Hand-over after my visit to a university spectroscopy group. They need a vacuum viewport: a fixed window in a DN40 CF flange, for lasers, ultraviolet spectra and thermal imaging through one port. Two instrument builders want the same thing, so plan on 400 a year in small lots. It should sell near 600 euros, so it may cost us 300 to make, optic included.

**Light.** Useful transmission from 0.15 to 8 micrometres, and at least 80% from 0.4 to 5. Clear view at least 32 mm across.

**Fit.** The port follows ISO 3669: 70 mm outside, 12.7 mm thick, six M6 bolts on a 58.7 mm circle. The copper gasket is 48.15 mm outside and 2 mm thick. The knife edge lies on 41.9 mm, 0.65 mm below the face, with a 20 degree sealing flank. Fitters tighten to 12 N m at most, until the faces meet. Apart from the bolts, nothing may stand out beyond either face, because their optics sit close to the window.

**Service.** 1e-10 mbar inside and one atmosphere outside, never pressure from inside. The window must carry the atmosphere with a factor of four on its strength. The chamber is baked at 100 °C. Spares travel unmounted in winter, down to -10 °C.

**Leaks.** Under 2e-10 mbar l/s of helium. Once the flange is bolted up, a fitter must still be able to test the gasket joint with helium. No slots or shut voids that feed trapped air into the vacuum.

**Our side.** We are a small machine shop for vacuum fittings. We can't polish optics. We have no face-grooving tools for the lathe; the narrowest boring tool has an end 0.66 mm wide. Tooling made for one part has to pay for itself within these 400 a year.

---

**What the window has to survive**

The standard fixes the outside and the gasket seat. The free part is how to hold a brittle disc inside 12.7 mm of steel that is bolted hard, baked and chilled.

There are three load cases:
- The atmosphere. Over a 39 mm circle it pushes with 0.101 MPa × 1,195 mm² = 121 N toward the chamber. I design for 130 N.
- Bolting. 12 N m on an M6 gives roughly 12 / (0.2 × 0.006) = 10 kN a bolt, or 60 kN in all. The bolts pull outside the knife edge, so the flange dishes slightly and its bore moves.
- Temperature, from the cure of any sealant down to -10 °C. I design to 120 °C and -20 °C.

**One crystal for ultraviolet and infrared**

Fused silica stops short of 4 micrometres, sapphire near 5 and magnesium fluoride near 7. Calcium fluoride passes about 0.13 to 10. With an index of 1.43 each face reflects 3%, so an uncoated disc passes about 94% in the middle of the band. No coating is needed.

The crystal cleaves easily and breaks at about 36 MPa. I take a standard disc of 38 x 6 mm, not yet priced; a stepped or drilled crystal would be a special order. Simply supported on a 36.75 mm circle, it sees 1.22 × 0.101 × (18.4/6)² = 1.2 MPa. A 3 mm disc would see 4.6 MPa, still enough for pressure, but it has an eighth of the bending stiffness against what the mount does to it. The flange has room for 6 mm.

**Keeping the flange's movement out of the crystal**

The simplest layout bonds the disc straight into the flange. Calcium fluoride grows 18.9 millionths a kelvin and 316LN about 16. Cooling 140 K from a 120 °C cure, a rigid flange would load the crystal with 2.9e-6 × 140 × 76,000 / 0.74 = 42 MPa. That is an upper bound, but it exceeds the crystal's strength before any bolting strain is added.

So the crystal sits in a thin ring that touches the flange only at its foot. The ring is annealed 304L, at 17.3 millionths closer to the crystal than the flange steel, and it welds to 316LN. Its wall is 0.25 mm thick on a 38.5 mm bore. Even if the mismatch were fully held, the wall could pull on the crystal's edge with only about 0.6 MPa (195,000 × 1.6e-6 × 140 × 0.25 / 19.4).

From the top of the foot to the underside of the ledge the wall runs 2.4 mm. Bending in such a shell decays over √(19.4 × 0.25) / 1.29 = 1.7 mm, so about a quarter of it reaches the ledge. A 0.5 mm wall would pass on more and pull twice as hard.

The pocket round the ring is 39.6 mm across, which leaves 0.3 mm of air all round the wall. It stays 1.15 mm inside the knife tip's radius, so there is solid steel behind the knife.

**Which side gets the weld**

Welding at the air face would be easy to reach, but the 0.3 mm gap would then be a deep slot open to the vacuum. Instead the ring's foot stands on a shoulder 3 mm behind the vacuum face, and one laser pass from inside the bore goes through the whole butt. Flange and ring share the 38.5 mm bore, so the seam is flush, and the gap and the weld's root open to the air.

The foot is 39.54 mm across, with 0.03 mm of play a side to centre it. The atmosphere presses it onto the shoulder, so that load never pulls on the weld.

**Seating and sealing the crystal**

The crystal lies on the air side of a ledge, which makes the ledge a positive stop. A raised land, 36.5 to 37 mm across and 0.15 mm high, carries it and keeps sealant off the view.

A rubber ring lets gas through and needs a clamp on the crystal. A metallised, soldered edge would stand hotter bakes, but 100 °C doesn't need that, and the extra work at the optics house strains the 300 euros. I choose a silica-filled vacuum epoxy that grows 19 millionths a kelvin and stays glassy to 140 °C. An ordinary filled epoxy at 35 would carry about 16e-6 × 140 × 8,000 = 18 MPa of mismatch stress right beside the crystal.

The epoxy is 0.15 mm thick under the crystal and 0.25 mm round its edge. Above the crystal's bevel it grips 3.1 mm of edge. If it carried the whole load alone, the shear would be 130 / (π × 38 × 3.1) = 0.35 MPa.

**Gasket seat and helium path**

The flange is 316LN, which keeps a strong knife edge through bakes. The recess is 48.3 mm across, 0.15 mm larger than the gasket. When the faces meet, each knife edge has sunk about 0.34 mm into the copper.

Two opposed grooves lead from the rim to the recess, midway between bolt holes, so helium reaches the gasket with the faces shut. They are 2 mm wide and 0.5 mm deep. The knife lies 0.65 mm down, so a ball cutter can run straight across the whole face without touching it.

**Making 400 a year without dies**

- Flange: turned from a sawn slug in two chuckings, with the whole gasket seat in one so that wall, flank and tip run true. Holes and helium grooves are milled.
- Ring: a drawn cup would need dies; at an assumed 10,000 euros they add 25 euros a piece over a year. I turn it from thick annealed pipe, with all diameters in one chucking and the inside finished while the wall is still thick. The epoxy's bed beside the land is 0.75 mm wide, so the 0.66 mm tool fits.
- Epoxy: poured in place under vacuum.
- Crystal: bought polished, UV grade, uncoated.

**Order of assembly**

1. Vacuum clean the flange and ring.
2. Put the ring in from the air side until its foot seats.
3. Shield the knife edge, weld, leak test and clean again, before any crystal is near.
4. Air side up, lower the dry crystal onto the land. It stands 2.3 mm out of the ring, where a removable collar centres it.
5. Run warm, degassed epoxy into the gap under vacuum, to 0.35 mm below the ring's mouth.
6. Gel, post-cure at 120 °C, cool slowly and helium test.

**Check against the brief**

- Transmission: 94% in mid-band by calculation against the 80% asked, met. The ends at 0.15 and 8 micrometres are to be tested on the bought discs.
- Clear view: met, 36.5 mm at the land for the 32 mm needed.
- Port and gasket fit: met, to the standard's sizes: 70 x 12.7 mm, six M6 holes on 58.7 mm, the knife on 41.9 mm and 0.65 mm down, and a 48.3 mm recess for the 48.15 mm gasket.
- Nothing beyond the faces: met. The crystal ends 0.4 mm below the air face.
- Factor of four under the atmosphere: met for pressure alone, 36 / 1.2 = 30. Bolted and chilled to -20 °C, I estimate 9 MPa, a factor of four with nothing spare, still to be tested.
- Winter transport, unmounted: to be tested. I estimate 11 MPa at -20 °C, a factor of 3.3. Before release, this and the 9 MPa above need a full stress calculation with the bought epoxy's data.
- Bake at 100 °C and 1e-10 mbar: to be tested.
- Helium leak: to be tested, after cycles between 120 and -20 °C. What permeates the epoxy must first be worked out against the 2e-10 mbar l/s, from the chosen grade's permeability.
- Helium access and no trapped air: met by the grooves and the weld on the vacuum side.
- Cost of 300 euros: not costed. Quotes for the disc, steel and epoxy, and our hours for turning, milling, welding, bonding, cleaning and testing, have to be added up before we commit to a price.

Two weak spots stay open. The first bake on a fully crushed gasket probably leaves a slight local set at the ring's foot and the bore's edges; we must work out whether it grows with further bakes, and reshape the foot if it does. The design depends on buying an epoxy matched to the crystal; a grade has to be found whose maker confirms the 19 millionths and the 140 °C. With the chamber vented, only the bond holds the crystal, so pressure from inside is not allowed.

design.py (build123d, millimetres) builds the pieces and their assembly, and ends with product, the parts list, where each made piece names the folder of its shop programs. Its other words: joins: how the copies of a body hold; order: each copy with the way it comes from, and how far; stands: false if it is held, hung or bolted down; mounted: what a wall, door or bench holds; part_of: the larger machine; in_place: wound, tied or threaded where it sits; carries: the load of its use; yearly: how many are made in a year; spec: the ratings, loads, sizes and flows of such a product.

FILE: design.py
from math import radians, tan

from build123d import *


# Each piece is built about z, its vacuum side on z = 0. Names ending in _Z are depths from the flange's face.

# Flange: CF40 to ISO 3669 / ASTM E2734; 316LN, for a knife edge that is baked
FLANGE_D = 70
FLANGE_T = 12.7
BOLTS = 6
BOLT_CIRCLE = 58.7
BOLT_HOLE = 6.7  # for M6
FIRST_BOLT = 180 / BOLTS  # degrees from a leak groove
RECESS_D = 48.3  # centres the CF40 copper gasket
KNIFE_D = 41.9
KNIFE_Z = 0.65
KNIFE_R = 0.05  # leaves no burr on the tip
KNIFE_FLANK = 20  # the sealing flank, degrees from the face
KNIFE_BACK = 70  # the steep inner flank
FLOOR_Z = 1.2
FLOOR_D = KNIFE_D - 2 * (FLOOR_Z - KNIFE_Z) / tan(radians(KNIFE_BACK))
RECESS_Z = 1.5  # at the wall's foot, deeper than the gasket goes
RECESS_R = 0.4
FLANK_D = KNIFE_D + 2 * (RECESS_Z - KNIFE_Z) / tan(radians(KNIFE_FLANK))
BORE_D = 38.5
RIM_CHAMFER = 0.5
HOLE_CHAMFER = 0.4
EDGE_BREAK = 0.15
CORNER_R = 0.2  # turned inside corners
RIM_GROOVE_Z = FLANGE_T / 2
RIM_GROOVE_DEPTH = 0.5  # a 90 degree vee
LEAK_GROOVE_D = 2.5  # round-bottomed, 2 wide at the face
LEAK_GROOVE_DEPTH = 0.5

# Window: a catalogue CaF2 disc; of its 36 MPa, 1 bar takes 1.2, and cooling from 120 to -20 C about 10 at the rim
WINDOW_D = 38
WINDOW_T = 6
WINDOW_Z = 6.3  # its seat is at mid-thickness, where bolting moves the flange's bore least
WINDOW_BEVEL = 0.25

# Weld ring: annealed 304L, which grows nearly as the crystal does. It carries the flange's bore on, and is welded
RING_Z = 3
RING_L = 7  # leaves the crystal's edge free for a centring collar
RING_WALL = 0.25
RING_D = BORE_D + 2 * RING_WALL
RING_GAP = 0.3  # free of the flange and open to the air
POCKET_D = RING_D + 2 * RING_GAP  # leaves solid metal behind the knife edge
FOOT_T = 0.5
FOOT_PLAY = 0.06  # centres the ring for the weld
FOOT_D = POCKET_D - FOOT_PLAY
VIEW_D = 36.5  # the ledge's bore
LEDGE_T = 0.25
LAND_D = 37  # a raised land on the ledge seats the crystal and dams the epoxy off the view
LAND_H = 0.15  # sets the bond's thickness under the crystal
FINE_BREAK = 0.05
SEAT_H = WINDOW_Z - RING_Z  # the land's top, from the foot
LEDGE_H = SEAT_H - LAND_H

# Bond: silica-filled vacuum epoxy that grows as the crystal does, 19 ppm/K, and stays glassy to 140 C
BOND_H = 3.5  # ends below the ring's mouth
BOND_Z = RING_Z + LEDGE_H

AXIS_HEIGHT = FLANGE_D / 2
UPRIGHT = (-90, 0, 0)  # vacuum face toward -y


def circles(piece, d):
    """The circular edges of diameter d, from the vacuum side to the air side."""
    return piece.edges().filter_by(GeomType.CIRCLE).filter_by(lambda e: abs(2 * e.radius - d) < 0.01).sort_by(Axis.Z)


def make_flange():
    air_face = Plane.XY.offset(FLANGE_T)
    with BuildPart() as flange:
        with BuildSketch():
            Circle(FLANGE_D / 2)
        extrude(amount=FLANGE_T)
        chamfer(circles(flange, FLANGE_D), RIM_CHAMFER)

        # gasket recess with its knife edge, and the groove round the rim
        with BuildSketch(Plane.XZ):
            Polygon((0, 0), (RECESS_D / 2, 0), (RECESS_D / 2, RECESS_Z), (FLANK_D / 2, RECESS_Z),
                    (KNIFE_D / 2, KNIFE_Z), (FLOOR_D / 2, FLOOR_Z), (0, FLOOR_Z), align=None)
            with Locations((FLANGE_D / 2, RIM_GROOVE_Z)):
                RegularPolygon(RIM_GROOVE_DEPTH, 4)
        revolve(axis=Axis.Z, mode=Mode.SUBTRACT)
        fillet(circles(flange, RECESS_D).last, RECESS_R)
        fillet(circles(flange, KNIFE_D), KNIFE_R)
        fillet(circles(flange, FLOOR_D) + circles(flange, FLANGE_D - 2 * RIM_GROOVE_DEPTH), CORNER_R)

        # bore, and the pocket on whose shoulder the weld ring stands
        with Locations(air_face):
            CounterBoreHole(BORE_D / 2, POCKET_D / 2, FLANGE_T - RING_Z)
        fillet(circles(flange, POCKET_D).first, CORNER_R)
        chamfer([circles(flange, BORE_D).first, circles(flange, RECESS_D).first, circles(flange, POCKET_D).last], EDGE_BREAK)

        # bolt holes, chamfered on both faces
        with Locations(-Plane.XY, air_face), PolarLocations(BOLT_CIRCLE / 2, BOLTS, FIRST_BOLT):
            CounterSinkHole(BOLT_HOLE / 2, BOLT_HOLE / 2 + HOLE_CHAMFER, counter_sink_angle=90)

        # two opposed leak grooves lead helium to the gasket
        with BuildSketch(Plane.YZ), Locations((0, LEAK_GROOVE_DEPTH - LEAK_GROOVE_D / 2)):
            Circle(LEAK_GROOVE_D / 2)
        extrude(amount=FLANGE_D, both=True, mode=Mode.SUBTRACT)
    return flange.part


def make_weld_ring():
    with BuildPart() as ring:
        with BuildSketch():
            Circle(RING_D / 2)
        extrude(amount=RING_L)
        with BuildSketch():
            Circle(FOOT_D / 2)
        extrude(amount=FOOT_T)
        Hole(BORE_D / 2)

        # ledge and land
        with BuildSketch(Plane.XY.offset(LEDGE_H)):
            Circle(BORE_D / 2)
        extrude(amount=-LEDGE_T)
        with BuildSketch(Plane.XY.offset(LEDGE_H)):
            Circle(LAND_D / 2)
        extrude(amount=LAND_H)
        Hole(VIEW_D / 2)
        fillet(circles(ring, BORE_D)[1:3] + [circles(ring, RING_D).first], CORNER_R)

        chamfer(circles(ring, FOOT_D).first, EDGE_BREAK)
        # the edges that the crystal passes and lies on
        chamfer([circles(ring, d).last for d in (BORE_D, LAND_D, VIEW_D)], FINE_BREAK)
    return ring.part


def make_window():
    with BuildPart() as window:
        with BuildSketch():
            Circle(WINDOW_D / 2)
        extrude(amount=WINDOW_T)
        chamfer(circles(window, WINDOW_D), WINDOW_BEVEL)
    return window.part


def make_bond():
    window = make_window()
    with BuildPart() as bond:
        with BuildSketch():
            Circle(BORE_D / 2)
            Circle(LAND_D / 2, mode=Mode.SUBTRACT)
        extrude(amount=BOND_H)
        fillet(circles(bond, BORE_D).first, CORNER_R)
        with Locations((0, 0, LAND_H)):
            add(window, mode=Mode.SUBTRACT)
    return bond.part


if __name__ == "__main__":
    assembly = Compound(children=[
        Location((0, 0, AXIS_HEIGHT), UPRIGHT) * make_flange(),  # Flange-1
        Location((0, RING_Z, AXIS_HEIGHT), UPRIGHT) * make_weld_ring(),  # Weld ring-1
        Location((0, BOND_Z, AXIS_HEIGHT), UPRIGHT) * make_bond(),  # Bond-1
        Location((0, WINDOW_Z, AXIS_HEIGHT), UPRIGHT) * make_window(),  # Window-1
    ])

product = {
    "name": "CF40 calcium fluoride viewport",
    "yearly": 400,
    "pieces": {
        "Flange": {"folder": "flange", "material": "stainless steel 316LN", "finish": "stainless steel"},
        "Weld ring": {"folder": "weld_ring", "material": "stainless steel 304L", "finish": "stainless steel"},
        "Bond": {"folder": "bond", "material": "cast epoxy", "finish": "dark grey plastic"},  # silica-filled vacuum epoxy
        "Window": {"bought": f"calcium fluoride optical window {WINDOW_D} x {WINDOW_T}, UV grade, polished, uncoated",
                   "material": "crystal calcium fluoride", "finish": "#70d0d6 clear", "grams": 22},
    },
    "joins": [
        ["Weld ring-1", "Flange-1", "weld"],  # one laser pass inside the bore, through the whole butt, the knife edge shielded; bead left off
        ["Bond-1", "Weld ring-1", "glue"],
        ["Window-1", "Bond-1", "glue"],
    ],
    "order": [
        {"put": ["Flange-1"]},
        {"put": ["Weld ring-1"], "from": [0, 1, 0], "travel": FLANGE_T},
        {"put": ["Window-1"], "from": [0, 1, 0], "travel": FLANGE_T},  # dry, onto the land
        {"put": ["Bond-1"], "in_place": "poured"},  # under vacuum, so that it shuts no air in
    ],
    "carries": [{"on": ["Window-1"], "newtons": 130, "way": [0, -1, 0]}],  # the atmosphere: an even pressure of 1 bar
    "stands": False,
    "mounted": ["Flange-1"],  # by the chamber's six M6 bolts on an annealed copper gasket, until the faces meet; 12 N m at most
    "part_of": "vacuum chamber",
    "spec": {
        "mates": [["Flange-1", "CF40 flange", [0, 0, AXIS_HEIGHT], [0, -1, 0]]],
        "vacuum": ["Flange-1", "Weld ring-1", "Bond-1", "Window-1"],
        "mbar": 1e-10,
        "bar": 1,  # from the air side only
        "bake_c": 120,  # at 3 K a minute at most
        "range_c": [-20, 120],
        "size": [FLANGE_D, FLANGE_T, FLANGE_D],
        "grams": 258,
    },
}
